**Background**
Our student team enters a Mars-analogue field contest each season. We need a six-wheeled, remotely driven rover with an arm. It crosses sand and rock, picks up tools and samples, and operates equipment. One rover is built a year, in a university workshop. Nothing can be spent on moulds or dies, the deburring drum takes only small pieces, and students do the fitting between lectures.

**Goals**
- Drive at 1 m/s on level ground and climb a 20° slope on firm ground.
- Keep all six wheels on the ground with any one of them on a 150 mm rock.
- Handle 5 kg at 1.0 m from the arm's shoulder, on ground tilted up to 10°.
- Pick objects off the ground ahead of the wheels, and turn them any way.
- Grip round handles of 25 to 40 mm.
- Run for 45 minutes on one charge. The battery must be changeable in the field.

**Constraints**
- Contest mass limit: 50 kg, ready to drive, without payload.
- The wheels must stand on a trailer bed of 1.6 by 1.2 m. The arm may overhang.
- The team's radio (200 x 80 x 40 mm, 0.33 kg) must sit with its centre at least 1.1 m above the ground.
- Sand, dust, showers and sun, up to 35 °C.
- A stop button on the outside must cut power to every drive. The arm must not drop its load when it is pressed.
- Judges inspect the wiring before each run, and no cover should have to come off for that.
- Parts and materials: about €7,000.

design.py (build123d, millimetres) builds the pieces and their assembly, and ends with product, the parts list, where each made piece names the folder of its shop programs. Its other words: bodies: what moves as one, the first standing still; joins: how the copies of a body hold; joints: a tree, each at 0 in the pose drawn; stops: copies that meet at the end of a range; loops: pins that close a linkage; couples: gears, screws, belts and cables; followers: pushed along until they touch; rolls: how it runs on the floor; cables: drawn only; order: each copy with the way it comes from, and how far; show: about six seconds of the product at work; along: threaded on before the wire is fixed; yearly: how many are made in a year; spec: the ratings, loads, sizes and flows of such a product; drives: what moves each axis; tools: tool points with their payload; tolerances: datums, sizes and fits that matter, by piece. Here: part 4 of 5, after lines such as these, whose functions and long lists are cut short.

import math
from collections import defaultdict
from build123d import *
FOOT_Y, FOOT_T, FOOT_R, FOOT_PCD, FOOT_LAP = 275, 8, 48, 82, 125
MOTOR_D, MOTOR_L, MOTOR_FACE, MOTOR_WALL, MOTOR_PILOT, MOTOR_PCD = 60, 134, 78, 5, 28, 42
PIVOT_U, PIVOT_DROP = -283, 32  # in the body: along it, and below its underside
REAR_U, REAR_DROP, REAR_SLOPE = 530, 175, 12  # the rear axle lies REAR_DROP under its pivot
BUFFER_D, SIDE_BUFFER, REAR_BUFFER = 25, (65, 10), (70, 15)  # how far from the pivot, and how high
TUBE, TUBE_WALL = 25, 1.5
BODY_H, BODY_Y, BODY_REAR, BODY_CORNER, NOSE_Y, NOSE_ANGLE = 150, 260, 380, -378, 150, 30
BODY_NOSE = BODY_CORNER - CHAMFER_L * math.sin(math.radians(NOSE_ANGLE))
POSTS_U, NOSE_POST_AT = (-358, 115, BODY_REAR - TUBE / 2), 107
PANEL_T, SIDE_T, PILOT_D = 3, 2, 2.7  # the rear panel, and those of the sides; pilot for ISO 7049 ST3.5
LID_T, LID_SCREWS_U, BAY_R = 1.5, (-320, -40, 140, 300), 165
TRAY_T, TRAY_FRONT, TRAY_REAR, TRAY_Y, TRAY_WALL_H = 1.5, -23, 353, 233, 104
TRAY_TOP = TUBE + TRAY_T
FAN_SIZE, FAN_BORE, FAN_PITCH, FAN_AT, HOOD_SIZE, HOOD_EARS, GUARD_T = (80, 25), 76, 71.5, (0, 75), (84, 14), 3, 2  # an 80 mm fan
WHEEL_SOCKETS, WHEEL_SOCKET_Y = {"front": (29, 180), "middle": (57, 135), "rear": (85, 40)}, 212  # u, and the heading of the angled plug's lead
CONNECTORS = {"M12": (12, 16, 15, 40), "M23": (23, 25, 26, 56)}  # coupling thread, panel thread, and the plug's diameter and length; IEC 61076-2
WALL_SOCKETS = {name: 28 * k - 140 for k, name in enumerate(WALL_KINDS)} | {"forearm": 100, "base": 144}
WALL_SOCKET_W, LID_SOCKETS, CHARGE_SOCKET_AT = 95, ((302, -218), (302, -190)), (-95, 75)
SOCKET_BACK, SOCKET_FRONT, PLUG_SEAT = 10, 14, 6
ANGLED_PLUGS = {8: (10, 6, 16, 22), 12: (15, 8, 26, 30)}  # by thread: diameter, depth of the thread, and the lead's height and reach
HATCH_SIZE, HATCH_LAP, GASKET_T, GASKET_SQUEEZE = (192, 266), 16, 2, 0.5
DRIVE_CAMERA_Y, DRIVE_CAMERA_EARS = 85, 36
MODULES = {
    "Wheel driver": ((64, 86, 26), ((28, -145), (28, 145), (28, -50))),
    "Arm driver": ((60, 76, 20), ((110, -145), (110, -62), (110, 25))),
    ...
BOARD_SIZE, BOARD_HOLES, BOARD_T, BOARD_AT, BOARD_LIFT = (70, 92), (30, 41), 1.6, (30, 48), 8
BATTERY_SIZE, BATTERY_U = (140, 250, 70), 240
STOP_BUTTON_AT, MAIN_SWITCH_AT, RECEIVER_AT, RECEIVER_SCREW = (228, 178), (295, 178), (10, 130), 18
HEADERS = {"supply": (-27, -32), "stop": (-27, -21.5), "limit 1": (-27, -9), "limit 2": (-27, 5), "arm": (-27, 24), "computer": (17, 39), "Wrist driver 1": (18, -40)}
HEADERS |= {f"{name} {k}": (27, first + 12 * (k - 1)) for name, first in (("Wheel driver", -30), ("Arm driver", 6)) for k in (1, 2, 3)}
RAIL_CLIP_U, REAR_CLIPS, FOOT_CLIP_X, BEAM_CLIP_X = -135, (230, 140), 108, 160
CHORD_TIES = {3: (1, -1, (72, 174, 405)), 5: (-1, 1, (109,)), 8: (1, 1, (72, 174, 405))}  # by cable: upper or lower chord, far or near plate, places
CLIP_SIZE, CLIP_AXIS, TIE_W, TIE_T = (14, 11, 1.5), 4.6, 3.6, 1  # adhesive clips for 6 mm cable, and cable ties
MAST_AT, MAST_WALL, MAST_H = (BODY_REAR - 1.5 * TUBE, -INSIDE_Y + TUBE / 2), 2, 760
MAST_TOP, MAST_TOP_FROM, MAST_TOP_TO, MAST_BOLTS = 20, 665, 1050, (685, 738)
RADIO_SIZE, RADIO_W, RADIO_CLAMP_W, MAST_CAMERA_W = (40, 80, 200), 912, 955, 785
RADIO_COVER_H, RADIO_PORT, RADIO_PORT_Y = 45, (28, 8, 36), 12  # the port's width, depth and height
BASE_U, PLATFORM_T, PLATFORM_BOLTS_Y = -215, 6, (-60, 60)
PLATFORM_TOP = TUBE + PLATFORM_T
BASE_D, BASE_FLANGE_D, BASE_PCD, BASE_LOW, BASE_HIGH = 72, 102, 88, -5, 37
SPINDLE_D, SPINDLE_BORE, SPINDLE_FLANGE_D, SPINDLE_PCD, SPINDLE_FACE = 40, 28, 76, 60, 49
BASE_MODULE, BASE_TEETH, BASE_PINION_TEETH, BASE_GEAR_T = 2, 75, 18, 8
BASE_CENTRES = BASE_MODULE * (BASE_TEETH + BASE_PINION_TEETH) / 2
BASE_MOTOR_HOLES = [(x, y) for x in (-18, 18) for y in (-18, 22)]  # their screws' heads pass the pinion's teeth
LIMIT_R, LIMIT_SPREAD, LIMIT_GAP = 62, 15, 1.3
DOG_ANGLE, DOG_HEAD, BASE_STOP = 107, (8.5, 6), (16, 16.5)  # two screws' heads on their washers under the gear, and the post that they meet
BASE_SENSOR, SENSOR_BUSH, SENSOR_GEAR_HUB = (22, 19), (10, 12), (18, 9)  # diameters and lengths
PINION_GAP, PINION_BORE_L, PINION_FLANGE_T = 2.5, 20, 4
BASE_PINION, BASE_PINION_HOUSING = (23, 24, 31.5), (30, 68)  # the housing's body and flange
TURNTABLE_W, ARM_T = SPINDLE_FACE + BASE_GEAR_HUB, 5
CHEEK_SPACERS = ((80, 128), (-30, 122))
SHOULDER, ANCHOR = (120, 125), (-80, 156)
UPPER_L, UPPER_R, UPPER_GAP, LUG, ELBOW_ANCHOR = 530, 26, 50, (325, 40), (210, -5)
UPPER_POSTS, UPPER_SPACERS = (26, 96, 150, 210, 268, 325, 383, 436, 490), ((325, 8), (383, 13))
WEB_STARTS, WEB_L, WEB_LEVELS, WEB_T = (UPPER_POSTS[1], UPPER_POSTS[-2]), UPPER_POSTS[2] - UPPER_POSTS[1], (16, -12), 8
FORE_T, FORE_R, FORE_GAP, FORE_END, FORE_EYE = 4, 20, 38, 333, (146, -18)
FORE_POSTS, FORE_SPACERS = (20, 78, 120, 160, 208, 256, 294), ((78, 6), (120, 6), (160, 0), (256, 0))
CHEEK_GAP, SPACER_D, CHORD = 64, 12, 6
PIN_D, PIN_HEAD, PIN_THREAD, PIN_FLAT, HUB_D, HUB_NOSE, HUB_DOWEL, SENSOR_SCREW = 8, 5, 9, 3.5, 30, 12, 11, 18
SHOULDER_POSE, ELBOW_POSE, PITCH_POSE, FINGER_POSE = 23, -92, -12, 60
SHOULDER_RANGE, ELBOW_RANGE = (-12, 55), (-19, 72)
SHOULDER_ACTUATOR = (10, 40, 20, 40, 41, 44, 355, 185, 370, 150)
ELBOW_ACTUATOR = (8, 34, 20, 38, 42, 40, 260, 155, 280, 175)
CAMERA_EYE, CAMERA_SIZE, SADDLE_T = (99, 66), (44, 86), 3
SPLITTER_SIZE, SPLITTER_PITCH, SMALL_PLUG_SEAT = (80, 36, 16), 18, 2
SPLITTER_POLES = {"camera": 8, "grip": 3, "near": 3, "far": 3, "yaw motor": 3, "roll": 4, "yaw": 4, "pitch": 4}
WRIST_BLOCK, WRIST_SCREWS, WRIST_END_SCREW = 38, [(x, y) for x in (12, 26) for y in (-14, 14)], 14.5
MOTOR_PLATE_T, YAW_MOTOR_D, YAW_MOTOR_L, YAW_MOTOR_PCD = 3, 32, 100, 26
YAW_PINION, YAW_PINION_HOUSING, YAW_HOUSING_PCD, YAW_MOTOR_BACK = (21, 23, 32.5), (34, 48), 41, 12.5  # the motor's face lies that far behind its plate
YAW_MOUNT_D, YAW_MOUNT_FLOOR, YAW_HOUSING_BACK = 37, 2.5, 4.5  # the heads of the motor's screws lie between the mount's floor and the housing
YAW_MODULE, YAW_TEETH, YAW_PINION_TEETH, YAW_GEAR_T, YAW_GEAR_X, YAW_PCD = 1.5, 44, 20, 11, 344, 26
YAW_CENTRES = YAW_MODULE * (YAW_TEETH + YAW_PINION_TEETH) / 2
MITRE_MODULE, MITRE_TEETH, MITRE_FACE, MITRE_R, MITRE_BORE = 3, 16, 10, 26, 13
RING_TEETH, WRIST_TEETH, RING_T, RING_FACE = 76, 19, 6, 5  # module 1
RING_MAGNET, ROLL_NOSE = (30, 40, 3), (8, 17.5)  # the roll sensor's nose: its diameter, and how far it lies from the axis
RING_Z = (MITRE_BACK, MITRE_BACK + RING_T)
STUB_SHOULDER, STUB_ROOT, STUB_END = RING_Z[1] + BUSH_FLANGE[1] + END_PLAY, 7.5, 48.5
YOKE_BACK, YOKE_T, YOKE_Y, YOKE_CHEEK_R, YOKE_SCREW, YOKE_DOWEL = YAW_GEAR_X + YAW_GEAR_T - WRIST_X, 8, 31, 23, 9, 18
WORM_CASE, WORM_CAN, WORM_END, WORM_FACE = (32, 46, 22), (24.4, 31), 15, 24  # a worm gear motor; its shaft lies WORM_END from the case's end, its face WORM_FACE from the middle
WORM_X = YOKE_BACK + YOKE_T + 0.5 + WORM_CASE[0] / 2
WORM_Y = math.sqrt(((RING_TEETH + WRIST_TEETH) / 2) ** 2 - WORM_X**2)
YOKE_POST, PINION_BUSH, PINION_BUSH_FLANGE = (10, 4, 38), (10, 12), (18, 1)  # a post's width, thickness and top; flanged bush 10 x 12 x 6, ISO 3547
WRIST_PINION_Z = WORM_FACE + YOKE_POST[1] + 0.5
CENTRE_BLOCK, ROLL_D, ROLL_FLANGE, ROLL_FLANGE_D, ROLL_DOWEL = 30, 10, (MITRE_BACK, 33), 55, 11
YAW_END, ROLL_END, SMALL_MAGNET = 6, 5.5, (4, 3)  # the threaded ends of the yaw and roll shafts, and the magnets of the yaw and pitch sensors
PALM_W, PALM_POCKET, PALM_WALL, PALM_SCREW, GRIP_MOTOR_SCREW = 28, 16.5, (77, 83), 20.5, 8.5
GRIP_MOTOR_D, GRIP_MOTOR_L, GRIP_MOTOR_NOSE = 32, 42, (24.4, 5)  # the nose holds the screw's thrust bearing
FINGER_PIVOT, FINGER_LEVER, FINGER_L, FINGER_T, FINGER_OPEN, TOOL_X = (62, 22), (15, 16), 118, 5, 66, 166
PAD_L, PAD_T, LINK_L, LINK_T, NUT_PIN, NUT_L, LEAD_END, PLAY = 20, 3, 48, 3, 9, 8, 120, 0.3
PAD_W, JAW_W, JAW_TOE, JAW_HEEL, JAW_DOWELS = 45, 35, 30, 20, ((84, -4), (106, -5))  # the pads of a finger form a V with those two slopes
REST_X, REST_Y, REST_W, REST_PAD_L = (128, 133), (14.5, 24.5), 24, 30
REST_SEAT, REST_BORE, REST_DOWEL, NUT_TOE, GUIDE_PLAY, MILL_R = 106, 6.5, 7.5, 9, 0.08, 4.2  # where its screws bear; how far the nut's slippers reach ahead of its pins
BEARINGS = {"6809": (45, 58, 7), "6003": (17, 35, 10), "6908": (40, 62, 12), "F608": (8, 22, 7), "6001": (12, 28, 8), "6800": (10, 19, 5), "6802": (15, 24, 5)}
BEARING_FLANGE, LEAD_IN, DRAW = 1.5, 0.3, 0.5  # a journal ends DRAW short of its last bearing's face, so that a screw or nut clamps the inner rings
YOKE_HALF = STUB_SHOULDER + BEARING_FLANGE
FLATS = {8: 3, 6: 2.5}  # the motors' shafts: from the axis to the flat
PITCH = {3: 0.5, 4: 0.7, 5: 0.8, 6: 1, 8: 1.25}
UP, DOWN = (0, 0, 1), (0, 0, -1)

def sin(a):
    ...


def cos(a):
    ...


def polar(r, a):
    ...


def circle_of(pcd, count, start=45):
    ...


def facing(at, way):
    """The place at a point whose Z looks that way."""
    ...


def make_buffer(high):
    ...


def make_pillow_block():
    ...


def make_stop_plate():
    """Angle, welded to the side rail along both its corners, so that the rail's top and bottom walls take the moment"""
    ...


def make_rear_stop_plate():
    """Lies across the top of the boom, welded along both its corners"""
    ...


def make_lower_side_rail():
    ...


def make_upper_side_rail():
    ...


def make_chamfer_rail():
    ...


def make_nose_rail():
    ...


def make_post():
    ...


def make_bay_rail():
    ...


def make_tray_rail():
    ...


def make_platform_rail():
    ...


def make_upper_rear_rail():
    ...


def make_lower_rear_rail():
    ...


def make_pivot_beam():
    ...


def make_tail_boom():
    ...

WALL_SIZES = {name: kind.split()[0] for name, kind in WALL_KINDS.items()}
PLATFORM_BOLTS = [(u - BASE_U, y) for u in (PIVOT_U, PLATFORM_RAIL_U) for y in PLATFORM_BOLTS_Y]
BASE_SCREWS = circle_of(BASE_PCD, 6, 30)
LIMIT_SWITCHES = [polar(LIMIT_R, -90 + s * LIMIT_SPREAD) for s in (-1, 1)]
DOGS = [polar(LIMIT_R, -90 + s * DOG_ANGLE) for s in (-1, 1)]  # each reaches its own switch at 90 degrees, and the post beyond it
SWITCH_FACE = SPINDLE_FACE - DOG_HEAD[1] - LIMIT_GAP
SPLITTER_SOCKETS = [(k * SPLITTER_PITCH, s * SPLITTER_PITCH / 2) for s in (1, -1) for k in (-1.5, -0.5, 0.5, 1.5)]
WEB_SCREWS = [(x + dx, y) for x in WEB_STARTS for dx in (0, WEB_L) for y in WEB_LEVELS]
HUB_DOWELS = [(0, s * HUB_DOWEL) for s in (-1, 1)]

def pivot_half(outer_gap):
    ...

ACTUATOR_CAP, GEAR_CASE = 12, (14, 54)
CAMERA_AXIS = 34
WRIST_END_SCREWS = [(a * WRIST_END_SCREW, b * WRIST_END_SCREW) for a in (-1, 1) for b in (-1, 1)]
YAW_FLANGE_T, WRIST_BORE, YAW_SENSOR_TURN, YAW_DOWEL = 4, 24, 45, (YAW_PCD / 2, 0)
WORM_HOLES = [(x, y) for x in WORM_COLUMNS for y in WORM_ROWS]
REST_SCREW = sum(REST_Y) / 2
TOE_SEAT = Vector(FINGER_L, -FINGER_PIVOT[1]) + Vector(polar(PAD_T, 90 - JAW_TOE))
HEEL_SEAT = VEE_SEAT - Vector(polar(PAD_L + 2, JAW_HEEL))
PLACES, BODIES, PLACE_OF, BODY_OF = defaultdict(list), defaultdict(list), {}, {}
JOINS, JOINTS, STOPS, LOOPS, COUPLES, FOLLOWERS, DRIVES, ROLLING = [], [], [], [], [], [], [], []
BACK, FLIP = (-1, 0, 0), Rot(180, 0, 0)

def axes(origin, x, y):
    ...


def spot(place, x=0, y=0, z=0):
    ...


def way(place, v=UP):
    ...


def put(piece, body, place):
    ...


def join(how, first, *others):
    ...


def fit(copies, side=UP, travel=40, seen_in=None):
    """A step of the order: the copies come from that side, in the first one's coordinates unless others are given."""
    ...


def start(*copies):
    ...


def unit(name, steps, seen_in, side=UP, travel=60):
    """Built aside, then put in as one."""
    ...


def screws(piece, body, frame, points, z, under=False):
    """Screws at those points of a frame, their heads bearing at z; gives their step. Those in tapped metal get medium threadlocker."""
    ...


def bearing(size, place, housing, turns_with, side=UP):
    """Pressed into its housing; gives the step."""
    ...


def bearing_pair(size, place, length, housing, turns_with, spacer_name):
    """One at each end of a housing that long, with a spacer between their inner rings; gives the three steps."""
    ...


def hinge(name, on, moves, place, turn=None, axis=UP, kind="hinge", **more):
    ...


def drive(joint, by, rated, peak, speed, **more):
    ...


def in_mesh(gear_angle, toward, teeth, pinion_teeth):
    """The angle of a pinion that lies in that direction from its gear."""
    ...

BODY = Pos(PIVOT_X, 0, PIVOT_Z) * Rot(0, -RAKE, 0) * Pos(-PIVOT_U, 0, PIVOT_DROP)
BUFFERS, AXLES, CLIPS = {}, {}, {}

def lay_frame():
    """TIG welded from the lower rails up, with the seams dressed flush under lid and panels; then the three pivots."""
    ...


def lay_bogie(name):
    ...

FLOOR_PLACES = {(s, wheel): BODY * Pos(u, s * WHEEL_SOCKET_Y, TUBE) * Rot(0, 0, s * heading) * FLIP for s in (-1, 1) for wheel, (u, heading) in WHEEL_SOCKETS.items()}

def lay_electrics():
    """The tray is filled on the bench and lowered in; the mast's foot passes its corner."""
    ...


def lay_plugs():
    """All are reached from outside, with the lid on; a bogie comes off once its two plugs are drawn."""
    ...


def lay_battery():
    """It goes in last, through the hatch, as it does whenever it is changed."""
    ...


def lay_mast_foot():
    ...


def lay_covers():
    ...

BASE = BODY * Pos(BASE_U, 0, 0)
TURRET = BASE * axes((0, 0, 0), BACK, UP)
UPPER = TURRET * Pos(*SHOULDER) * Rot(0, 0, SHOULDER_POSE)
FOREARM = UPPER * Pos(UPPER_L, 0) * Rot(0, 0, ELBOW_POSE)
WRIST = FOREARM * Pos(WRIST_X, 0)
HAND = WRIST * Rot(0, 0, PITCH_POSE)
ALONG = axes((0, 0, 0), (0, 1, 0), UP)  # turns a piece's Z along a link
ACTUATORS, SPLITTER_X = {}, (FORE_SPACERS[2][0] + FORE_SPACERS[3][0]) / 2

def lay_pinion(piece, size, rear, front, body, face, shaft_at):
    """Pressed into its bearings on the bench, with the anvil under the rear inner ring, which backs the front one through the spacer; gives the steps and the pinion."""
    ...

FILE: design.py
def lay_base():
    platform, housing = put("Platform", "frame", BASE * Pos(0, 0, TUBE)), put("Base housing", "frame", BASE)
    steps = [start(platform), fit(housing, travel=50), screws("Button screw M5x12", "frame", BASE, BASE_SCREWS, BASE_HIGH)]
    steps += bearing_pair("6908", BASE * Pos(0, 0, BASE_LOW), BASE_HIGH - BASE_LOW, housing, "turret", "Spindle spacer")
    at = BASE * Pos(0, BASE_CENTRES, TUBE)
    shaft_at = at * Rot(0, 0, in_mesh(0, 90, BASE_TEETH, BASE_PINION_TEETH))
    motor = put("Base motor", "frame", at), put("Base motor shaft", "base pinion", shaft_at)
    housed, small = lay_pinion("Base pinion", "6802", PINION_GAP, BASE_PINION[0], "frame", at, shaft_at)
    steps += [*housed, fit(motor, DOWN), screws("Button screw M4x16", "frame", at, BASE_MOTOR_HOLES, PLATFORM_T + PINION_FLANGE_T)]
    steps.append(fit([put("Limit switch", "frame", BASE * Pos(x, y, SWITCH_FACE)) for x, y in LIMIT_SWITCHES], DOWN, 25))
    steps.append(screws("Thin nut M8x1", "frame", BASE, LIMIT_SWITCHES, TUBE, under=True))
    post = put("Base stop", "frame", BASE * Pos(0, -LIMIT_R, PLATFORM_TOP))
    steps += [fit(post), *[screws(piece, "frame", BASE, [(0, -LIMIT_R)], TUBE - z, under=True) for piece, z in (("Washer M6", 0), ("Button screw M6x16", 1.6))]]
    sensor_at = BASE * Pos(0, -BASE_CENTRES, TUBE)
    wiper_at = sensor_at * Rot(0, 0, in_mesh(0, -90, BASE_TEETH, BASE_PINION_TEETH))
    reader_at = wiper_at * Pos(0, 0, SPINDLE_FACE + 0.5 - TUBE)
    steps += [fit([put("Base sensor", "frame", sensor_at), put("Base sensor shaft", "sensor gear", wiper_at)], DOWN),
              screws("Thin nut M10x1", "frame", sensor_at, [(0, 0)], PLATFORM_T) | {"travel": 30}, fit(reader := put("Sensor gear", "sensor gear", reader_at), travel=20),
              fit(put("Set screw M4x6", "sensor gear", reader_at * facing((FLATS[6] + 5.99, 0, -SENSOR_GEAR_HUB[1] / 2), (1, 0, 0))), travel=10)]
    gear_at, table_at = BASE * Pos(0, 0, SPINDLE_FACE), BASE * Rot(0, 0, 180) * Pos(0, 0, TURNTABLE_W)
    gear, table = put("Base gear", "turret", gear_at), put("Turntable", "turret", table_at)
    cheeks = [put("Cheek", "turret", TURRET * Pos(0, 0, z)) for z in (-CHEEK_GAP / 2 - ARM_T, CHEEK_GAP / 2)]
    join("weld", table, *cheeks)
    tied = [start(cheeks[0]), fit([put("Cheek spacer", "turret", TURRET * Pos(*at)) for at in CHEEK_SPACERS]), fit(cheeks[1])]
    tied += [screws("Button screw M5x14", "turret", TURRET, CHEEK_SPACERS, s * (CHEEK_GAP / 2 + ARM_T), under=s < 0) for s in (-1, 1)]
    bracket = [start(table), *unit("cheeks", tied, TURRET, (0, 1, 0), 20)]
    for cheek, side in zip(cheeks, (FLIP, Pos())):
        bracket.append(bearing("F608", TURRET * Pos(*SHOULDER) * side * Pos(0, 0, CHEEK_GAP / 2 - BEARING_FLANGE), cheek, "upper arm", DOWN))
        bracket.append(fit(boss := put("Anchor boss", "turret", TURRET * Pos(*ANCHOR) * side), DOWN, 10))
        join("press", boss, cheek)
    spindle = put("Spindle", "turret", BASE)
    join("press", spindle, "Bearing 6908 inner ring-1", "Bearing 6908 inner ring-2")
    washers, dogs = (screws(piece, "turret", gear_at, DOGS, z, under=True) for piece, z in (("Washer M5", 0), ("Cap screw M5x8", -1)))
    turning = [start(spindle), fit(gear), washers, dogs, *unit("shoulder bracket", bracket, BASE, UP, 20)]
    turning.append(screws("Cap screw M6x25", "turret", table_at, circle_of(SPINDLE_PCD, 4), ARM_T))
    steps += unit("turret", turning, BASE, UP, 70) + [fit(put("Spindle nut", "turret", BASE * Pos(0, 0, BASE_LOW) * FLIP), UP, 20)]
    swing = math.floor(10 * (DOG_ANGLE - 2 * math.degrees(math.asin((BASE_STOP[0] + DOG_HEAD[0]) / 4 / LIMIT_R)))) / 10
    # The controller keeps the base within 20 degrees until the shoulder is 50 degrees up, clear of the lid; it reads both angles from power-up.
    hinge("base", "frame", "turret", BASE * Pos(0, 0, BASE_HIGH), (-swing, swing))
    STOPS.extend({"joint": "base", "at": at, "between": [dog, post]} for at, dog in zip((swing, -swing), dogs["put"]))
    hinge("sensor gear", "frame", "sensor gear", sensor_at)
    COUPLES.append({"follows": "sensor gear", "drive": "base", "ratio": -BASE_TEETH / BASE_PINION_TEETH, "between": [reader, gear]})
    hinge("base pinion", "frame", "base pinion", at)
    COUPLES.append({"follows": "base pinion", "drive": "base", "ratio": -BASE_TEETH / BASE_PINION_TEETH, "between": [small, gear]})
    drive("base", motor, 26, 40, 23, brake=True)  # it has no brake, but its worm locks itself
    return steps


def angle_sensor(body, face, piece="Angle sensor"):
    return [fit(put(piece, body, face), travel=15), screws("Button screw M3x8", body, face, [(0, s * SENSOR_SCREW) for s in (-1, 1)], 3)]


def magnet_in(piece, shaft, place):
    """Glued into the pocket in a shaft's end; the place is the pocket's mouth, with Z inward."""
    join("glue", magnet := put(piece, BODY_OF[shaft], place), shaft)
    return fit(magnet, DOWN, 10)


def pin_joint(piece, inner, outer, outer_gap, inner_body, outer_body):
    """The set screw on its flat makes the pin turn with the inner link, and holds it while its nut is tightened; the sensor on the outer link reads its magnet."""
    half, pin = pivot_half(outer_gap), put(piece, inner_body, inner)
    return [fit(pin, DOWN, 2 * half + 15), fit(put("Set screw M4x10", inner_body, inner * facing((0, PIN_FLAT + 10, 0), (0, 1, 0))), travel=14),
            screws("Washer M6", inner_body, inner, [(0, 0)], half), screws("Lock nut M6", inner_body, inner, [(0, 0)], half + 1.6),
            magnet_in("Magnet", pin, inner * Pos(0, 0, -half - PIN_HEAD)), *angle_sensor(outer_body, outer * FLIP * Pos(0, 0, outer_gap / 2 + ARM_T))]


def lay_actuator(name, size, on, back, moves, front, pins, motor_below):
    """Between two eyes, each a frame whose Z is its pin."""
    offset = (back.inverse() * front).position
    frame = ACTUATORS[name] = back * Rot(0, 0, math.degrees(math.atan2(offset.Y, offset.X))) * (FLIP if motor_below else Pos())
    piece, case, ram, eye, shut, stroke = name.capitalize() + " actuator", name + " actuator", name + " rod", size[0], size[8], size[9]
    copies = [put(piece, case, frame), put(piece + " cap", case, frame * Pos(size[6], 0, 0) * ALONG), put(piece + " rod", ram, frame * Pos(offset.length, 0, 0))]
    steps = [fit(copies, (-1, 3, 0) if motor_below else (0, 1, 0), 80)]
    for (pin, half), body, place in zip(pins, (on, moves), (back, front)):
        steps += [fit(put(pin, body, place), DOWN, 2 * half + 10), fit(put(f"E-clip {eye - 2}", body, place * Pos(0, 0, half + 0.22)), BACK, 15)]
    hinge(case, on, case, back, (-45, 45))
    hinge(ram, case, ram, frame * Pos(size[6], 0, 0), (shut - offset.length, shut + stroke - offset.length), (1, 0, 0), "slide")
    LOOPS.append({"between": [ram, moves], "at": spot(front), "axis": way(front)})
    return steps, (copies[0], copies[2])


def link_side(plate_name, hub, frame, s, gap, t, bosses):
    """A side plate with its bosses pressed in."""
    body, side = BODY_OF[hub], Pos() if s > 0 else FLIP
    name = put(plate_name, body, frame * Pos(0, 0, gap / 2 if s > 0 else -gap / 2 - t))
    pressed = [put(boss, body, frame * Pos(*at) * side) for boss, at in bosses]
    join("press", name, hub, *pressed)
    return name, [start(name), fit(pressed, DOWN, 10)]


def hub_dowels(hub, plates, frame, outside):
    """With both plates pressed on, the holes are reamed through plate and hub, and the dowels are pressed in from outside."""
    steps = []
    for name, side in zip(plates, (FLIP, Pos())):
        dowels = [put("Dowel 4x12", BODY_OF[hub], frame * side * Pos(x, y, outside - 12)) for x, y in HUB_DOWELS]
        for dowel in dowels:
            join("press", dowel, name, hub)
        steps.append(fit(dowels, travel=15))
    return steps


def lay_upper_link():
    hub, plates, sides = put("Shoulder hub", "upper arm", UPPER), [], []
    for s in (-1, 1):
        name, side = link_side("Upper plate", hub, UPPER, s, UPPER_GAP, ARM_T, (("Lug boss", LUG), ("Upper boss", ELBOW_ANCHOR)))
        plates.append(name)
        sides.append(side + [bearing("F608", UPPER * Pos(UPPER_L, 0) * (Pos() if s > 0 else FLIP) * Pos(0, 0, UPPER_GAP / 2 - BEARING_FLANGE), name, "forearm", DOWN)])
    webs = [put("Upper web", "upper arm", UPPER * axes((x, y + WEB_T / 2, 0), (1, 0, 0), UP)) for x in WEB_STARTS for y in WEB_LEVELS]
    near, far = ([screws(piece, "upper arm", UPPER, points, s * (UPPER_GAP / 2 + ARM_T), under=s < 0)
                  for piece, points in (("Button screw M5x14", UPPER_SPACERS), ("Button screw M4x12", WEB_SCREWS))] for s in (-1, 1))
    steps = [*sides[0], fit([hub, *webs, *[put("Upper spacer", "upper arm", UPPER * Pos(*at)) for at in UPPER_SPACERS]]), *near]
    steps += [*unit("far upper plate", sides[1], UPPER, UP, 20), *far, *hub_dowels(hub, plates, UPPER, UPPER_GAP / 2 + ARM_T)]
    hinge("shoulder", "turret", "upper arm", UPPER, SHOULDER_RANGE)
    return unit("upper link", steps, UPPER, (0, 1, 0), 70) + pin_joint("Shoulder pin", UPPER, TURRET * Pos(*SHOULDER), CHEEK_GAP, "upper arm", "turret")


def lay_ties():
    steps = []
    for d, (chord, side, places) in CHORD_TIES.items():
        for x in places:
            tie = put(f"Tie for {d} mm cable", "upper arm", UPPER * axes((x, chord * (UPPER_R - CHORD / 2), side * (UPPER_GAP / 2 + ARM_T)), (0, 1, 0), (0, 0, side)))
            join("tie", tie, f"Upper plate-{1 + (side > 0)}")
            steps.append(start(tie) | {"in_place": "tied"})
    return steps


def nut_position(opening):
    """How far out the gripper's nut stands when the fingers are open by that angle."""
    x, y = FINGER_LEVER
    x, y = FINGER_PIVOT[0] + x * cos(opening) - y * sin(opening), FINGER_PIVOT[1] + x * sin(opening) + y * cos(opening)
    return x + math.sqrt(LINK_L**2 - (y - NUT_PIN) ** 2)


def lay_gripper():
    hand, x, link_z = HAND * ALONG, nut_position(FINGER_POSE), PALM_W / 2 + PLAY
    finger_z = link_z + LINK_T + PLAY
    face = hand * Pos(0, 0, PALM_WALL[0])
    motor = put("Grip motor", "hand", face), put("Lead screw", "lead screw", face)
    steps = [start(put("Palm", "hand", HAND)), fit(motor, DOWN, 90),
             screws("Countersunk screw M3x10", "hand", hand, [(0, s * GRIP_MOTOR_SCREW) for s in (-1, 1)], PALM_WALL[1])]
    nut = put("Grip nut", "grip nut", HAND * Pos(x, 0))
    nut_pins = [put("Dowel 4x35", "grip nut", HAND * Pos(x, s * NUT_PIN, -17.5)) for s in (-1, 1)]
    join("press", nut, *nut_pins)
    rest, pad = put("Palm rest", "hand", HAND), put("Rest pad", "hand", hand * Pos(0, 0, REST_X[1]))
    rest_pins = [put("Dowel 4x12", "hand", hand * Pos(s * REST_SCREW, -s * REST_DOWEL, PALM_WALL[1] - 6)) for s in (-1, 1)]
    join("glue", pad, rest)
    join("press", rest, *rest_pins)
    steps += [*unit("grip nut", [start(nut), fit(nut_pins)], HAND, (1, 0, 0), 40), *unit("palm rest", [start(rest), fit(rest_pins, DOWN, 10)], HAND, (1, 0, 0), 50),
              screws("Cap screw M3x30", "hand", hand, [(s * REST_SCREW, 0) for s in (-1, 1)], REST_SEAT) | {"travel": 60}, fit(pad, travel=10)]
    hinge("grip", "hand", "grip nut", HAND * Pos(x, 0), (nut_position(FINGER_OPEN) - x, nut_position(0) - x - 0.05), (1, 0, 0), "slide")
    hinge("lead screw", "hand", "lead screw", face)
    COUPLES.append({"follows": "lead screw", "drive": "grip", "ratio": -360 / PITCH[6], "between": [motor[1], nut]})
    drive("grip", motor, 500, 900, 3, brake=True)  # 70 N on each finger, 125 N at the peak; it has no brake, but its screw locks itself
    for name, half in (("front finger", HAND), ("rear finger", HAND * FLIP)):
        finger, pin = half * Pos(*FINGER_PIVOT) * Rot(0, 0, FINGER_POSE), half * Pos(x, NUT_PIN)
        lever = finger * Pos(*FINGER_LEVER)
        offset = (pin.inverse() * lever).position
        link = pin * Rot(0, 0, math.degrees(math.atan2(offset.Y, offset.X)))
        hinge(name, "hand", name, finger, (-FINGER_POSE, FINGER_OPEN - FINGER_POSE))
        dowels = [put("Hardened dowel 4x45", name, finger * Pos(*at, -22.5)) for at in ((0, 0), FINGER_LEVER, *JAW_DOWELS)]
        links, prongs = [], []
        for k, (z_link, z_finger) in enumerate(((-link_z - LINK_T, -finger_z - FINGER_T), (link_z, finger_z))):
            body = f"{name} link {k + 1}"
            links.append(put("Finger link", body, link * Pos(0, 0, z_link)))
            hinge(body, "grip nut", body, pin * Pos(0, 0, z_link + LINK_T / 2), (-20, 20))
            LOOPS.append({"between": [body, name], "at": spot(lever, z=z_link + LINK_T / 2), "axis": way(lever)})
            prongs.append(put("Finger plate", name, finger * Pos(0, 0, z_finger)))
            join("press", prongs[k], *dowels)
        jaw = put("Finger jaw", name, finger * Pos(0, 0, -JAW_W / 2))
        seats = ((TOE_SEAT, -JAW_TOE), (HEEL_SEAT + Vector(polar(PAD_L, JAW_HEEL)), JAW_HEEL))
        pads = [put("Finger pad", name, finger * Pos(at) * Rot(0, 0, slope) * axes((0, 0, 0), BACK, DOWN)) for at, slope in seats]
        for pad in pads:
            join("glue", pad, jaw, *prongs)
        spacers = [put("Finger spacer", name, finger * side * Pos(0, 0, PALM_W / 2 + 0.1)) for side in (FLIP, Pos())]
        steps += [fit(links[0], DOWN, 10), fit(links[1], UP, 10), *unit(name, [start(prongs[0]), fit(dowels, travel=10), fit(spacers[0], DOWN, 45)], finger, DOWN, 50)]
        steps += [fit(jaw, travel=45), fit(spacers[1], travel=12), fit(prongs[1], travel=10), *[fit(pad, travel=5, seen_in=finger, side=(0, -1, 0)) for pad in pads]]
    shaft, gear = put("Roll shaft", "hand", hand), put("Hand gear", "hand", hand)
    dowels = [put("Dowel 4x12", "hand", hand * Pos(0, s * ROLL_DOWEL, ROLL_FLANGE[1] - 12)) for s in (-1, 1)]
    for dowel in dowels:
        join("press", dowel, shaft, gear)
    steps += [fit(shaft, DOWN, 10), screws("Countersunk screw M4x12", "hand", hand, [(s * PALM_SCREW, 0) for s in (-1, 1)], ROLL_FLANGE[0], under=True),
              fit(dowels, DOWN, 10), fit(gear, DOWN, 50)]
    centre, half = put("Centre block", "wrist block", hand), CENTRE_BLOCK / 2
    back = hand * Pos(0, 0, -half)
    bearings = bearing_pair("6800", back, CENTRE_BLOCK, centre, "hand", "Roll spacer")
    stubs = [put("Stub axle", "wrist block", WRIST * Rot(0, 90 - 90 * s, 0)) for s in (-1, 1)]
    join("press", shaft, *[step["put"][1] for step in bearings[::2]])
    join("press", centre, *stubs)
    steps += unit("centre block", [start(centre), *[fit(stub, travel=12) for stub in stubs], *bearings], hand, DOWN, 45)
    return steps + [screws("Thin nut M8x1", "hand", back, [(0, 0)], 0, under=True)], gear, stubs


def lay_differential(yoke):
    """Adds to the yoke's steps: motors and pinions, then the hand with its side gears, which slides into mesh, then the cheeks."""
    hand, hand_gear, stubs = lay_gripper()
    hinge("wrist pitch", "yoke", "wrist block", WRIST, (-90 - PITCH_POSE, 90 - PITCH_POSE))
    hinge("wrist roll", "wrist block", "hand", HAND, (-180, 180), (1, 0, 0))
    cheeks, outside, root = [], YOKE_HALF + ARM_T, YOKE_BACK + YOKE_T / 2
    for s, name, joint, other in ((-1, "near", "wrist pitch", "wrist roll"), (1, "far", "wrist roll", "wrist pitch")):
        turn, ring, small = Rot(0, 90 - 90 * s, 0), name + " side gear", name + " wrist pinion"
        side, shaft = WRIST * turn, WRIST * Pos(WORM_X, WORM_Y) * turn
        angle = 90 - 90 * s + s * PITCH_POSE + 180 / MITRE_TEETH
        face, output = shaft * Pos(0, 0, WORM_FACE), shaft * Rot(0, 0, in_mesh(angle, math.degrees(math.atan2(WORM_Y, s * WORM_X)), RING_TEETH, WRIST_TEETH))
        motor = put("Wrist motor", "yoke", face), put("Wrist motor shaft", small, output * Pos(0, 0, WORM_FACE))
        wheel = put("Wrist pinion", small, output * Pos(0, 0, WRIST_PINION_Z))
        yoke += [fit(motor, (1, 0, 0), 40, WRIST), screws("Countersunk screw M3x10", "yoke", face, WORM_HOLES, YOKE_POST[1]), fit(wheel, travel=15)]
        mitre, bush = (put(piece, ring, side * Rot(0, 0, angle)) for piece in ("Side gear", "Side gear bush"))
        spur = put("Ring gear", ring, PLACE_OF[mitre] * Pos(0, 0, RING_Z[0]))
        dowels = [put("Dowel 4x12", ring, PLACE_OF[spur] * Pos(0, y, RING_T - 12)) for y in (-ROLL_DOWEL, ROLL_DOWEL)]
        for pressed in (bush, *dowels):
            join("press", pressed, spur, mitre)
        gears = [start(spur), fit(bush, travel=20), fit(mitre, DOWN, 10), fit(dowels, travel=15)]
        if name == "near":
            join("glue", magnet := put("Ring magnet", ring, PLACE_OF[spur] * Pos(0, 0, RING_FACE)), spur)
            gears.append(fit(magnet, travel=10))
        hand += unit(ring, gears, side, UP, 35)
        cheek, liner = put("Yoke cheek", "yoke", WRIST * Pos(0, 0, YOKE_HALF if s > 0 else -outside)), put("Pinion bush", "yoke", shaft * Pos(0, 0, YOKE_HALF))
        dowels = [put("Dowel 4x12", "yoke", side * Pos(s * root, y, outside - 12)) for y in (-YOKE_DOWEL, YOKE_DOWEL)]
        join("press", cheek, liner, *dowels)
        filled = [start(cheek), fit([liner, *dowels], DOWN, 10), bearing("F608", side * Pos(0, 0, STUB_SHOULDER), cheek, "wrist block", DOWN)]
        cheeks += [*unit(name + " cheek", filled, side, UP, 20), screws("Button screw M4x12", "yoke", side, [(s * root, y) for y in (-YOKE_SCREW, YOKE_SCREW)], outside),
                   fit(put("E-clip 6", "wrist block", side * Pos(0, 0, STUB_SHOULDER + BEARINGS["F608"][2] + 0.05)), BACK, 15)]
        hinge(ring, "wrist block", ring, side * Pos(0, 0, RING_Z[0]))
        hinge(small, "yoke", small, output * Pos(0, 0, RING_Z[0]))
        COUPLES.append({"follows": ring, "drive": "wrist roll", "ratio": -1, "between": [mitre, hand_gear]})
        FOLLOWERS.append({"joint": small, "between": [wheel, spur], "pushed": True})
        drive(joint, motor, 10.6, 14, 30, brake=True, **{"with": other})  # both motors together, limited to 2 Nm each; no brake, but their worms lock themselves
    yoke += [*unit("gripper", hand, WRIST, (-WORM_X, -WORM_Y, 0), 60), *cheeks, magnet_in("Small magnet", stubs[1], WRIST * Pos(0, 0, STUB_END) * FLIP)]
    return yoke + angle_sensor("yoke", WRIST * Pos(0, 0, outside)) + angle_sensor("yoke", WRIST * Rot(0, 180, 0) * Pos(0, 0, outside), "Roll sensor")


def lay_wrist():
    top = FOREARM * Pos(FORE_END - WRIST_BLOCK, 0) * ALONG
    gear_at, yoke_at, end = FOREARM * Pos(YAW_GEAR_X, 0) * ALONG, WRIST * Pos(YOKE_BACK, 0) * ALONG, top * Pos(0, 0, WRIST_BLOCK)
    gear, dowel, shaft = put("Yaw gear", "yoke", gear_at), put("Dowel 4x20", "yoke", gear_at * Pos(*YAW_DOWEL, -YAW_FLANGE_T)), put("Yaw shaft", "yoke", top)
    join("press", dowel, gear)
    hinge("wrist yaw", "forearm", "yoke", end, (-90, 90))
    yoke = lay_differential([start(gear), fit(dowel, travel=20), fit(put("Yoke", "yoke", yoke_at)), fit(shaft, DOWN),
                             screws("Button screw M4x20", "yoke", gear_at, circle_of(YAW_PCD, 4), -YAW_FLANGE_T, under=True)])
    block_name = put("Wrist block", "forearm", top)
    steps = [start(block_name), *bearing_pair("6001", top, WRIST_BLOCK, block_name, "yoke", "Yaw spacer")]
    join("press", shaft, *[step["put"][1] for step in steps[1::2]])
    at = end * Pos(-YAW_CENTRES, 0, -YAW_MOTOR_BACK)
    shaft_at = at * Rot(0, 0, in_mesh(0, 180, YAW_TEETH, YAW_PINION_TEETH))
    motor = put("Yaw motor", "forearm", at), put("Yaw motor shaft", "yaw pinion", shaft_at)
    housed, small = lay_pinion("Yaw pinion", "6800", YAW_HOUSING_BACK, YAW_PINION[0], "forearm", at, shaft_at)
    mounted = [start(put("Yaw motor mount", "forearm", at)), fit(motor, DOWN, 30), screws("Button screw M3x8", "forearm", at, circle_of(YAW_MOTOR_PCD, 4), YAW_MOUNT_FLOOR)]
    steps += [fit(put("Motor plate", "forearm", end)), screws("Button screw M3x8", "forearm", end, WRIST_END_SCREWS, MOTOR_PLATE_T), *housed, *unit("yaw drive", mounted, at, DOWN, 25),
              screws("Button screw M3x12", "forearm", at, circle_of(YAW_HOUSING_PCD, 4), YAW_MOTOR_BACK + MOTOR_PLATE_T + PINION_FLANGE_T)]
    steps += [*unit("differential", yoke, top, UP, 60), screws("Thin nut M10x1", "yoke", top, [(0, 0)], 0, under=True),
              magnet_in("Small magnet", shaft, top * Pos(0, 0, -YAW_END)), *angle_sensor("forearm", top * Rot(0, 0, YAW_SENSOR_TURN - 90) * FLIP)]
    hinge("yaw pinion", "forearm", "yaw pinion", at)
    COUPLES.append({"follows": "yaw pinion", "drive": "wrist yaw", "ratio": -YAW_TEETH / YAW_PINION_TEETH, "between": [small, gear]})
    drive("wrist yaw", motor, 9.4, 13, 45)  # its driver limits the current
    return steps


def lay_forearm():
    hub = put("Elbow hub", "forearm", FOREARM)
    plates, sides = zip(*[link_side("Forearm plate", hub, FOREARM, s, FORE_GAP, FORE_T, (("Forearm boss", FORE_EYE),)) for s in (-1, 1)])
    outside, plain, saddled = FORE_GAP / 2 + FORE_T, FORE_SPACERS[2:], FORE_SPACERS[:2]
    steps = [*sides[0], fit([hub, *[put("Forearm spacer", "forearm", FOREARM * Pos(*at)) for at in FORE_SPACERS]])]
    steps += [screws("Button screw M5x12", "forearm", FOREARM, plain, -outside, under=True), *unit("far forearm plate", sides[1], FOREARM, UP, 20)]
    steps += [fit(put("Splitter", "forearm", FOREARM * Pos(SPLITTER_X, 0, outside))), screws("Button screw M5x16", "forearm", FOREARM, plain, outside + SADDLE_T)]
    steps += hub_dowels(hub, plates, FOREARM, outside)
    box = FOREARM * Pos(SPLITTER_X, 0, outside + SPLITTER_SIZE[2] + SMALL_PLUG_SEAT)
    sockets = zip(SPLITTER_POLES.values(), SPLITTER_SOCKETS)
    steps.append(fit([put(f"Plug M8 {poles}P", "forearm", box * Pos(x, y) * Rot(0, 0, math.copysign(90, y))) for poles, (x, y) in sockets], travel=10))
    steps.append(fit(put("Camera bracket", "forearm", FOREARM), (0, 1, 0), 50))
    steps += [screws("Button screw M5x16", "forearm", FOREARM, saddled, s * (outside + SADDLE_T), under=s < 0) for s in (-1, 1)]
    eye = FOREARM * Pos(*CAMERA_EYE)
    steps.append(fit([put("Arm camera", "forearm", eye), put("Camera lens", "forearm", eye * Pos(CAMERA_SIZE[1] / 2, CAMERA_AXIS) * ALONG)], (0, 1, 0), 30))
    steps += [screws("Button screw M5x30", "forearm", eye, [(0, 0)], -11, under=True), screws("Lock nut M5", "forearm", eye, [(0, 0)], 11)]
    hinge("elbow", "upper arm", "forearm", FOREARM, ELBOW_RANGE)
    steps += unit("wrist", lay_wrist(), FOREARM, (1, 0, 0), 50)
    steps += [screws("Button screw M4x10", "forearm", FOREARM * Pos(FORE_END - WRIST_BLOCK, 0), WRIST_SCREWS, s * outside, under=s < 0) for s in (-1, 1)]
    return unit("forearm", steps, UPPER, (1, 0, 0), 60) + pin_joint("Elbow pin", FOREARM, UPPER * Pos(UPPER_L, 0), UPPER_GAP, "forearm", "upper arm")

def lay_arm():
    """Built on its platform on the bench, then bolted into the bay."""
    steps = lay_base() + lay_upper_link() + lay_forearm()
    cheek, upper, fore = CHEEK_GAP / 2 + ARM_T, UPPER_GAP / 2 + ARM_T, FORE_GAP / 2 + FORE_T
    more, by = lay_actuator("shoulder", SHOULDER_ACTUATOR, "turret", TURRET * Pos(*ANCHOR), "upper arm", UPPER * Pos(*LUG),
                            (("Anchor pin", cheek), ("Lug pin", upper)), False)
    drive("shoulder", by, 86, 120, 5, brake=True)  # 1500 N on its shortest lever, 58 mm; no brake, but the screw locks itself
    steps += more
    more, by = lay_actuator("elbow", ELBOW_ACTUATOR, "upper arm", UPPER * Pos(*ELBOW_ANCHOR), "forearm", FOREARM * Pos(*FORE_EYE),
                            (("Upper pin", upper), ("Forearm pin", fore)), True)
    drive("elbow", by, 58, 85, 5, brake=True)  # 1200 N on its shortest lever, 48 mm; no brake, but the screw locks itself
    steps = [screws("Crush sleeve", "frame", BASE, PLATFORM_BOLTS, 0) | {"travel": 30}, *unit("arm", steps + more, BODY, UP, 200)]
    return steps + [screws("Button screw M6x45", "frame", BASE, PLATFORM_BOLTS, PLATFORM_TOP), screws("Washer M6", "frame", BASE, PLATFORM_BOLTS, 0, under=True),
                    screws("Lock nut M6", "frame", BASE, PLATFORM_BOLTS, -1.6, under=True)]


ORDER = lay_frame() + lay_electrics() + lay_mast_foot() + lay_arm() + lay_covers()
ORDER += lay_bogie("left") + lay_bogie("right") + lay_bogie("rear") + lay_plugs() + lay_ties() + lay_battery()


# ---------------------------------------------------------------- cables
# Rails
#   25.9 V, 60 A: battery (XT90 plug) > main fuse > main switch > contactor (6 mm2); the battery's minus goes to the fuse box's negative bus.
#     Behind the contactor, the fuse box's first bank: 20 A each to three wheel drivers, 10 A each to arm drivers 1 and 3, 3 A each to arm driver 2 and the wrist driver.
#     Ahead of the contactor, its second bank: 5 A each to both converters, 2 A to the controller board, 2 A to the drivers' logic (a third core in their leads), 1 A to the fan.
#   29.4 V, 5 A: an outside charger > charge socket > the charge port of the battery's protection board.
#   5 V, 5 A: converter 1 > computer and receiver. 12 V, 4 A: converter 2 > the computer's network switch > cameras and radio, by X-coded M12 and 8-pole M8 plugs.
# Loads
#   Six wheel motors (3 A, limited to 10 A) and their encoders: wheel drivers 1 (left), 2 (right) and 3 (rear), each by a Y-coded socket in the tray's floor
#     (two 6 A poles to a lead) and one cable of 2 x 1 mm2 and four signal cores.
#   Shoulder and elbow actuators (2.5 A, limited to 4 A): arm driver 1, each by its own T-coded socket in the tray's wall and through the spindle.
#   Yaw motor (0.7 A, limited to 1 A) and grip motor (0.7 A, limited to 1.1 A): arm driver 2. Both wrist motors (0.5 A, limited to 0.7 A): the wrist driver.
#     All four by the M23 socket, the spindle and the splitter's 3-pole sockets.
#   Base motor (1.3 A, limited to 2 A): arm driver 3. Fan (0.1 A): the fuse box; it runs whenever the main switch is on.
#   Limit switches (24 V, B-coded; their open collectors pull the board's 5 V inputs low) and six absolute angle sensors (5 V, A-coded M12 or 4-pole M8): the controller board.
#   Cameras, radio and receiver: the computer, which commands the controller board; the board commands each driver by a serial lead, and hears each through a diode.
# Stopping
#   Link lost for 0.5 s: the board halts every axis under power. The wheels hold on their encoders, and the contactor stays in.
#   Stop button: in series with the contactor's coil and the board's switch, so it cuts the power of all drivers.
#     Base, shoulder, elbow, wrist pitch and roll, and grip lock themselves. The drivers' logic stays alive and shorts the wheel and yaw motors' windings, which brakes them.
#     The board senses the open loop and lets go of the coil; letting the button out starts nothing until the operator arms the rover again.
# Each branch's cores are drawn as one cable, and the plugs inside the bay are not drawn
CABLES = []
DARK, RED, PALE = "black rubber", "#a3241c plastic", "#e6e3d6 plastic"


def cable(d, finish, *runs, sweep=45, loose=None):
    """Each run is (body, frame, corners). Every corner is rounded; the first of a run is the bight between two bodies, and the one onto the loose body is wider."""
    corners = [(body, Vector(spot(frame, *p))) for body, frame, points in runs for p in points]
    legs = [b - a for (_, a), (_, b) in zip(corners, corners[1:])]
    room = [leg.length * (0.98 if k in (0, len(legs) - 1) else 0.5) for k, leg in enumerate(legs)]
    through = [(*corners[0], legs[0])]
    for k, (come, go) in enumerate(zip(legs, legs[1:])):
        (before, _), (body, corner) = corners[k], corners[k + 1]
        reach = min(room[k], room[k + 1], sweep if body == before else 200) * (1.5 if body == loose != before else 1)
        entry = corner - come.normalized() * reach
        if (entry - through[-1][1]).length > 4:
            through.append((before, entry, come))
        through.append((body, corner + go.normalized() * reach, go))
    if len(through) > 1 and (corners[-1][1] - through[-1][1]).length <= 4:
        through.pop()
    through.append((*corners[-1], legs[-1]))
    CABLES.append({"d": d, "finish": finish, "through": [[body, [round(v, 2) for v in at], [round(v, 4) for v in heading.normalized()]] for body,
            at, heading in through]})


def terminal(name, copy, strip, along):
    """A place on the front (-1) or rear (1) terminal strip of a unit on the tray."""
    (length, _, high), places = MODULES[name]
    return places[copy - 1][0] + strip * (length / 2 - 5), places[copy - 1][1] + along, TRAY_TOP + high


def header(x, y):
    return BOARD_AT[0] + x, BOARD_AT[1] + y, TUBE + BOARD_LIFT + BOARD_T


def above(point, w):
    return (*point[:2], w)


def arch(d, finish, a, b, w, *between):
    cable(d, finish, ("frame", BODY, [a, above(a, w), *[above(p, w) for p in between], above(b, w), b]), sweep=30)


def onto_switch(at, terminal_at, w):
    """From a terminal up to a switch under the lid."""
    toward = (Vector(terminal_at[:2]) - Vector(at)).normalized() * 10
    return "frame", BODY, [terminal_at, above(terminal_at, w), (at[0] + toward.X, at[1] + toward.Y, w)]


FRONT_OF_BATTERY = (BATTERY_U - HATCH_SIZE[0] / 2 - 4, -150)  # leads go round the battery here, so that it lifts out


def wire_tray():
    top, switch = TRAY_TOP + BATTERY_SIZE[2], BODY_H + LID_T - 40
    arch(5, RED, (BATTERY_U + 60, 100, top), terminal("Main fuse", 1, 1, 0), 128)
    cable(5, RED, onto_switch(MAIN_SWITCH_AT, terminal("Main fuse", 1, -1, -12), switch + 12))
    cable(5, RED, onto_switch(MAIN_SWITCH_AT, terminal("Contactor", 1, 1, 10), switch + 12))
    arch(4, RED, terminal("Contactor", 1, 1, 16), terminal("Fuse box", 1, -1, 30), 134)
    arch(5, RED, terminal("Contactor", 1, -1, 10), terminal("Fuse box", 1, 1, 30), 112)
    arch(5, DARK, (BATTERY_U - 50, 100, top), terminal("Fuse box", 1, 1, -30), 128)
    y, w = CHARGE_SOCKET_AT
    cable(4, RED, ("frame", BODY, [(BODY_REAR + PANEL_T - 24, y, w), (330, y, w), (330, y, 122), (BATTERY_U + 55, y, 122), (BATTERY_U + 55, y, top)]))
    for k, finish in enumerate((RED, DARK)):
        fuse, y, w = terminal("Fuse box", 1, 1, -36 + 3 * k), FAN_AT[0] + FAN_SIZE[0] / 2, FAN_AT[1] + 2 * k
        cable(1.6, finish, ("frame", BODY, [fuse, above(fuse, w + 6), (148, 146, w + 6), (342, 146, w + 6), (BODY_REAR - 12, y + 30, w), (BODY_REAR - 12, y, w)]), sweep=20)
    for k, (name, copy, strip, along) in enumerate((("Wheel driver", 1, -1, 0), ("Wheel driver", 3, -1, 0), ("Wheel driver", 2, -1, 20))):
        arch(5, RED, terminal("Fuse box", 1, -1, -30 + 8 * k), terminal(name, copy, strip, along), 138 - 7 * k)
    for k in (1, 2, 3):
        arch(4, RED, terminal("Fuse box", 1, 1, -24 + 6 * k), terminal("Arm driver", k, 1, 0), 110 - 6 * k)
    for k, (name, copy, between) in enumerate((("Wrist driver", 1, (200, 148)), ("Converter", 1, (215, 141)), ("Converter", 2, (148, 60)))):
        arch(4, RED, terminal("Fuse box", 1, 1, 18 - 6 * k), terminal(name, copy, -1, -12), 90 + 4 * k, between)
    arch(4, RED, terminal("Converter", 2, 1, 15), terminal("Computer", 1, -1, -20), 88)
    arch(3, RED, terminal("Fuse box", 1, -1, 0), header(*HEADERS["supply"]), 104)
    arch(3, RED, terminal("Converter", 1, 1, 0), terminal("Computer", 1, 1, 24), 96, (342, 150), (342, -150))
    cable(3, RED, onto_switch(STOP_BUTTON_AT, terminal("Contactor", 1, -1, -14), switch + 6))
    loop, (u, y) = header(*HEADERS["stop"]), STOP_BUTTON_AT
    cable(3, DARK, ("frame", BODY, [loop, above(loop, switch + 22), (140, y, switch + 22), (u - 10, y, switch + 22)]))
    arch(3, DARK, terminal("Contactor", 1, -1, 0), header(HEADERS["stop"][0], HEADERS["stop"][1] + 2.5), 118)
    for name, strip in (("Wheel driver", 1), ("Arm driver", -1)):
        for k in (1, 2, 3):
            arch(2.5, DARK, header(*HEADERS[f"{name} {k}"]), terminal(name, k, strip, 22), 70 + 4 * k)
    arch(2.5, DARK, header(*HEADERS["Wrist driver 1"]), terminal("Wrist driver", 1, -1, 12), 104, (140, 148), (205, 152))
    arch(4, DARK, header(*HEADERS["computer"]), terminal("Computer", 1, -1, 20), 124, FRONT_OF_BATTERY)
    port = terminal("Computer", 1, -1, 8)
    cable(4, DARK, ("frame", BODY, [(*RECEIVER_AT, BODY_H + LID_T), (*RECEIVER_AT, 130), (*FRONT_OF_BATTERY, 130), above(port, 130), port]), sweep=20)


def through_clip(body, name):
    return body, CLIPS[name], [(x, 0, CLIP_AXIS) for x in (-18, 18)]


def wire_wheels():
    """Inside the bay from each driver to its sockets; outside from each plug along the rail, past the pivot and down the leg."""
    exit_z, (_, _, high, reach) = MOTOR_FACE - MOTOR_L + 10, ANGLED_PLUGS[12]
    for s, side, driver in ((-1, "left", 1), (1, "right", 2)):
        def plugged(wheel, begin, w):
            arch(5, DARK, begin, (WHEEL_SOCKETS[wheel][0], s * WHEEL_SOCKET_Y, TUBE + SOCKET_BACK), w)
            return "frame", FLOOR_PLACES[s, wheel], [(x, 0, PLUG_SEAT + high) for x in (reach, reach + 26)]

        for k, wheel in enumerate(("front", "middle")):
            name, run = f"{side} {wheel}", plugged(wheel, terminal("Wheel driver", driver, 1, s * (8 - 16 * k)), 100 + 8 * k)
            bight = [(PIVOT_U + 60, s * 241, -20), (PIVOT_U + 15, s * 246, -125), (PIVOT_U - 50, s * 250, -90)] if wheel == "front" else [(PIVOT_U + 85, s * 253, -15),
                    (PIVOT_U + 20, s * 252, -70)]
            cable(6, DARK, run, through_clip("frame", name + " rail"), ("frame", BODY, bight[:1]), (side + " bogie", BODY, bight[1:]), through_clip(side + " bogie", name),
                  (side + " bogie", AXLES[name], [(65, 0, exit_z), (MOTOR_D / 2 - 1, 0, exit_z)]))
        run = plugged("rear", terminal("Wheel driver", 3, 1, s * 8), 116)
        down = [(REAR_U - 16, s * (FOOT_Y + exit_z), -110), (REAR_U, s * (FOOT_Y + exit_z), -PIVOT_DROP - REAR_DROP + MOTOR_D / 2 - 1)]
        cable(6, DARK, run, through_clip("frame", side + " side rail"), ("frame", BODY, [(280, s * (BODY_Y - TUBE / 2), -CLIP_AXIS), (310, s * REAR_CLIPS[1], -CLIP_AXIS)]),
              through_clip("frame", side + " rear rail"), ("frame", BODY, [(POSTS_U[2] + 42, s * REAR_CLIPS[1], -CLIP_AXIS), (REAR_U - 75, s * 60, -25)]),
              ("rear bogie", BODY, [(REAR_U - 40, s * 40, -120)]), through_clip("rear bogie", side + " rear"), ("rear bogie", BODY, down))


def from_plug(name, low):
    """A lead leaves its plug in the tray's wall and turns down to that level."""
    tail, y = TRAY_FRONT - PLUG_SEAT - CONNECTORS[WALL_SIZES[name]][3], WALL_SOCKETS[name]
    bend = tail - (26 if name == "forearm" else 18)
    return [(tail, y, WALL_SOCKET_W), (bend, y, WALL_SOCKET_W), (bend, y, low)]


def wire_wall():
    """Inside the bay, from each unit to the back of its socket."""
    arm = HEADERS["arm"]
    leads = [("shoulder", 5, RED, terminal("Arm driver", 1, -1, -10)), ("elbow", 5, RED, terminal("Arm driver", 1, -1, 10)), ("base", 5, DARK, terminal("Arm driver", 3, -1, 0)),
             ("drive camera", 4, PALE, terminal("Computer", 1, -1, -6)), ("forearm", 5, DARK, terminal("Arm driver", 2, -1, -10)), ("forearm", 5, RED, terminal("Wrist driver", 1, 1, 10)),
             ("forearm", 4, PALE, terminal("Computer", 1, -1, 28)), ("forearm", 3, DARK, header(arm[0], arm[1] + 5))]
    leads += [(f"{name} sensor", 3, DARK, header(arm[0], arm[1] - 5 + 2.5 * k)) for k, name in enumerate(("shoulder", "elbow", "base"))]
    leads += [(name, 3, DARK, header(*HEADERS[name])) for name in ("limit 1", "limit 2")]
    for k, (name, d, finish, begin) in enumerate(leads):
        dy, dw = polar(6, 90 * k) if name == "forearm" else (0, 0)
        y, w = WALL_SOCKETS[name] + dy, WALL_SOCKET_W + dw
        high = w - 25 if begin[0] < 20 else w + 7 + k
        detour = [(*FRONT_OF_BATTERY, high)] if begin[0] > BATTERY_U - 70 and begin[1] < 0 else []
        cable(d, finish, ("frame", BODY, [begin, above(begin, high), *detour, (35, y, w), (TRAY_FRONT + SOCKET_BACK, y, w)]), sweep=18)


def wire_base():
    cable(5, DARK, ("frame", BODY, from_plug("base", -35) + [(-175, 228, -35), (BASE_U + 4, 228, 8), (BASE_U + 4, BASE_CENTRES + 110, 8)]), sweep=25)
    for k, (x, y) in enumerate(LIMIT_SWITCHES):
        low = -28 - 5 * k
        cable(3, DARK, ("frame", BODY, from_plug(f"limit {k + 1}", low) + [(BASE_U + x, y, low), (BASE_U + x, y, SWITCH_FACE - 34)]), sweep=16)
    cable(3, DARK, ("frame", BODY, from_plug("base sensor", -22) + [(BASE_U, -BASE_CENTRES, -22), (BASE_U, -BASE_CENTRES, TUBE - BASE_SENSOR[1])]), sweep=16)
    cable(4, DARK, ("frame", BODY, from_plug("drive camera", -72) + [(-340, DRIVE_CAMERA_Y, -72), (-370, DRIVE_CAMERA_Y, -16), (BODY_NOSE + TUBE / 2 + 14, DRIVE_CAMERA_Y, -16)]),
          sweep=30)


def along_chord(d, start, end):
    """The run of a cable that is tied to the upper link."""
    chord, side, _ = CHORD_TIES[d]
    return [(x, chord * (UPPER_R - CHORD / 2), side * (UPPER_GAP / 2 + ARM_T + d / 2)) for x in (start, end)]


def up_spindle(name, angle, high):
    """The runs of a lead from its plug, under the platform and up the spindle to that height."""
    x, z = polar(6.5, angle)
    low = -52 - x
    return ("frame", BODY, from_plug(name, low) + [(BASE_U - x, z, low)]), ("turret", TURRET, [(x, 30, z), (x, high, z)])


def wire_arm():
    """Five leads pass the spindle; four of them leave the turret through the cheeks' front windows.

    Those to the upper link rise past the lid right there, well inside its opening, and cross the shoulder from above."""
    sx, sy = SHOULDER
    cable(5, DARK, *up_spindle("shoulder", 180, 96), ("turret", TURRET, [(-90, 100, 0)]), ("shoulder actuator", TURRET, [(-135, 150, 0)]),
          ("shoulder actuator", ACTUATORS["shoulder"], [(-35, 41, 0), (GEAR_CASE[0], 41, 0)]), sweep=24)
    cable(3, DARK, *up_spindle("shoulder sensor", 252, 92), ("turret", TURRET, [(76, 92, -12), (80, 92, -52), (86, sy, -46), (sx - 14, sy, -46)]), sweep=16)
    cable(3, RED, *up_spindle("elbow sensor", 324, 85), ("turret", TURRET, [(58, 85, -10), (62, 85, -58)]), ("upper arm", TURRET, [(88, 190, -58)]),
          ("upper arm", UPPER, [*along_chord(3, 48, UPPER_L - 70), (UPPER_L - 45, 0, -39), (UPPER_L - 14, 0, -39)]), sweep=20, loose="upper arm")
    cable(5, RED, *up_spindle("elbow", 36, 86), ("turret", TURRET, [(80, 86, 8), (92, 92, 50)]), ("upper arm", TURRET, [(118, 188, 60)]),
          ("upper arm", UPPER, along_chord(5, 81, 132)), ("elbow actuator", UPPER, [(160, -92, 34)]),
          ("elbow actuator", ACTUATORS["elbow"], [(-15, 42, 0), (GEAR_CASE[0], 42, 0)]), sweep=22, loose="upper arm")
    far = FORE_GAP / 2 + FORE_T
    cable(8, DARK, *up_spindle("forearm", 108, 96), ("turret", TURRET, [(55, 96, 10), (70, 96, 55)]), ("upper arm", TURRET, [(85, 181, 85)]),
          ("upper arm", UPPER, along_chord(8, 50, UPPER_L - 90)), ("forearm", UPPER, [(UPPER_L + 45, 30, 62)]),
          ("forearm", FOREARM, [(90, 0, 46), (140, 0, far + 11), (SPLITTER_X - SPLITTER_SIZE[0] / 2, 0, far + 11)]), sweep=26, loose="upper arm")


def wire_forearm():
    """From the splitter's eight plugs. Only the grip motor's loose loop goes on past the yoke."""
    _, _, high, reach = ANGLED_PLUGS[8]
    z = FORE_GAP / 2 + FORE_T + SPLITTER_SIZE[2] + SMALL_PLUG_SEAT + high
    lead = {name: [(SPLITTER_X + x, y + math.copysign(reach + more, y), z) for more in (0, 14)] for name, (x, y) in zip(SPLITTER_POLES, SPLITTER_SOCKETS)}
    lens, end, sensor = CAMERA_EYE[1] + CAMERA_AXIS, FORE_END - YAW_MOTOR_BACK - YAW_MOTOR_L, FORE_END - WRIST_BLOCK - 14
    cable(4, PALE, ("forearm", FOREARM, [*lead["camera"], (130, 45, 34), (25, 60, 20), (20, lens, 0), (CAMERA_EYE[0] - CAMERA_SIZE[1] / 2, lens, 0)]), sweep=22)
    cable(2.5, "#6b4a32 plastic", ("forearm", FOREARM, [*lead["grip"], (215, 30, 10), (270, 28, -10), (330, 40, -30)]),
          ("hand", FOREARM, [(600, 175, -50)]), ("hand", HAND, [(56, 0, -48), (56, 0, -GRIP_MOTOR_D / 2)]), sweep=14)
    for s, name in ((-1, "near"), (1, "far")):
        x, over, tail = WORM_X + 9 * s, YOKE_Y + 11 + 2 * s, WORM_Y + WORM_END - WORM_CASE[1] - WORM_CAN[1]
        cable(3, DARK, ("forearm", FOREARM, [*lead[name], (238, 34 + 3 * s, 14), (262, 32 + 3 * s, 3 * s)]), ("yoke", FOREARM, [(300, 98 + 3 * s, 3 * s)]),
              ("yoke", WRIST, [(-80, over, 0), (x, over, 0), (x, tail + 9, 0), (x - s, tail + 3, 3.8 * s)]), sweep=14, loose="yoke")
    cable(4, DARK, ("forearm", FOREARM, [*lead["yaw motor"], (end - 36, -YAW_CENTRES, 0), (end, -YAW_CENTRES, 0)]), sweep=16)
    cable(3, DARK, ("forearm", FOREARM, [*lead["yaw"], (sensor - 15, -26, 40), (sensor - 15, -26, 0), (sensor - 15, 0, 0), (sensor, 0, 0)]), sweep=14)
    outside = YOKE_HALF + ARM_T
    cable(3, DARK, ("forearm", FOREARM, [*lead["pitch"], (262, -45, 52), (295, 0, 44)]), ("yoke", FOREARM, [(335, 0, 120)]),
          ("yoke", WRIST, [(-42, 0, outside + 9), (-14, 0, outside + 9)]), sweep=14, loose="yoke")
    cable(3, DARK, ("forearm", FOREARM, [*lead["roll"], (200, -33, -36), (265, -10, -44), (295, 0, -44)]), ("yoke", FOREARM, [(335, 0, -120)]),
          ("yoke", WRIST, [(-46, 0, -outside - 5), (-ROLL_NOSE[1] - ROLL_NOSE[0] / 2 - 2, 0, -outside - 5)]), sweep=14, loose="yoke")


def wire_mast():
    """Both leads hang loose before the mast and drop into plugs at its foot."""
    tail = BODY_H + LID_T + PLUG_SEAT + CONNECTORS["M12"][3]
    (u, near), (_, far) = LID_SOCKETS
    port = (MAST_AT[0] - MAST_TOP / 2 - RADIO_SIZE[0] + RADIO_PORT[1] / 2, MAST_AT[1] + RADIO_PORT_Y + 4, RADIO_W - RADIO_SIZE[2] / 2 + RADIO_PORT[2])
    cable(5.5, PALE, ("frame", BODY, [port, above(port, 720), (255, -220, 600), (215, -225, 400), (u, near, 300), (u, near, tail)]), sweep=80)
    cable(5, PALE, ("frame", BODY, [(MAST_AT[0] - 24, MAST_AT[1], MAST_CAMERA_W - 19), (316, -232, 720), (170, -240, 630), (245, -200, 510), (195, -200, 400),
            (u, far, 290), (u, far, tail)]), sweep=80)
    for (u, y), along in zip(LID_SOCKETS, (-24, 8)):
        inside = terminal("Computer", 1, 1, along)
        cable(4, PALE, ("frame", BODY, [(u, y, BODY_H + LID_T - SOCKET_BACK), (u, y, 115), above(inside, 85), inside]))


wire_tray()
wire_wheels()
wire_wall()
wire_base()
wire_arm()
wire_forearm()
wire_mast()


def copies(name, piece):
    return [place * piece for place in PLACES[name]]


if __name__ == "__main__":
    assembly = Compound(children=[
        *copies("Pivot beam", make_pivot_beam()),  # Pivot beam
        *copies("Lower side rail", make_lower_side_rail()),  # Lower side rail
        *copies("Platform rail", make_platform_rail()),  # Platform rail
        *copies("Tray rail", make_tray_rail()),  # Tray rail
        *copies("Tail boom", make_tail_boom()),  # Tail boom
        *copies("Lower rear rail", make_lower_rear_rail()),  # Lower rear rail
        *copies("Chamfer rail", make_chamfer_rail()),  # Chamfer rail
        *copies("Nose rail", make_nose_rail()),  # Nose rail
        *copies("Post", make_post()),  # Post
        *copies("Upper side rail", make_upper_side_rail()),  # Upper side rail
        *copies("Bay rail", make_bay_rail()),  # Bay rail
        *copies("Upper rear rail", make_upper_rear_rail()),  # Upper rear rail
        *copies("Stop plate", make_stop_plate()),  # Stop plate
        *copies("Rear stop plate", make_rear_stop_plate()),  # Rear stop plate
        *copies("Buffer", make_buffer(SIDE_BUFFER[1])),  # Buffer
        *copies("Rear buffer", make_buffer(REAR_BUFFER[1])),  # Rear buffer
        *copies("Pillow block", make_pillow_block()),  # Pillow block
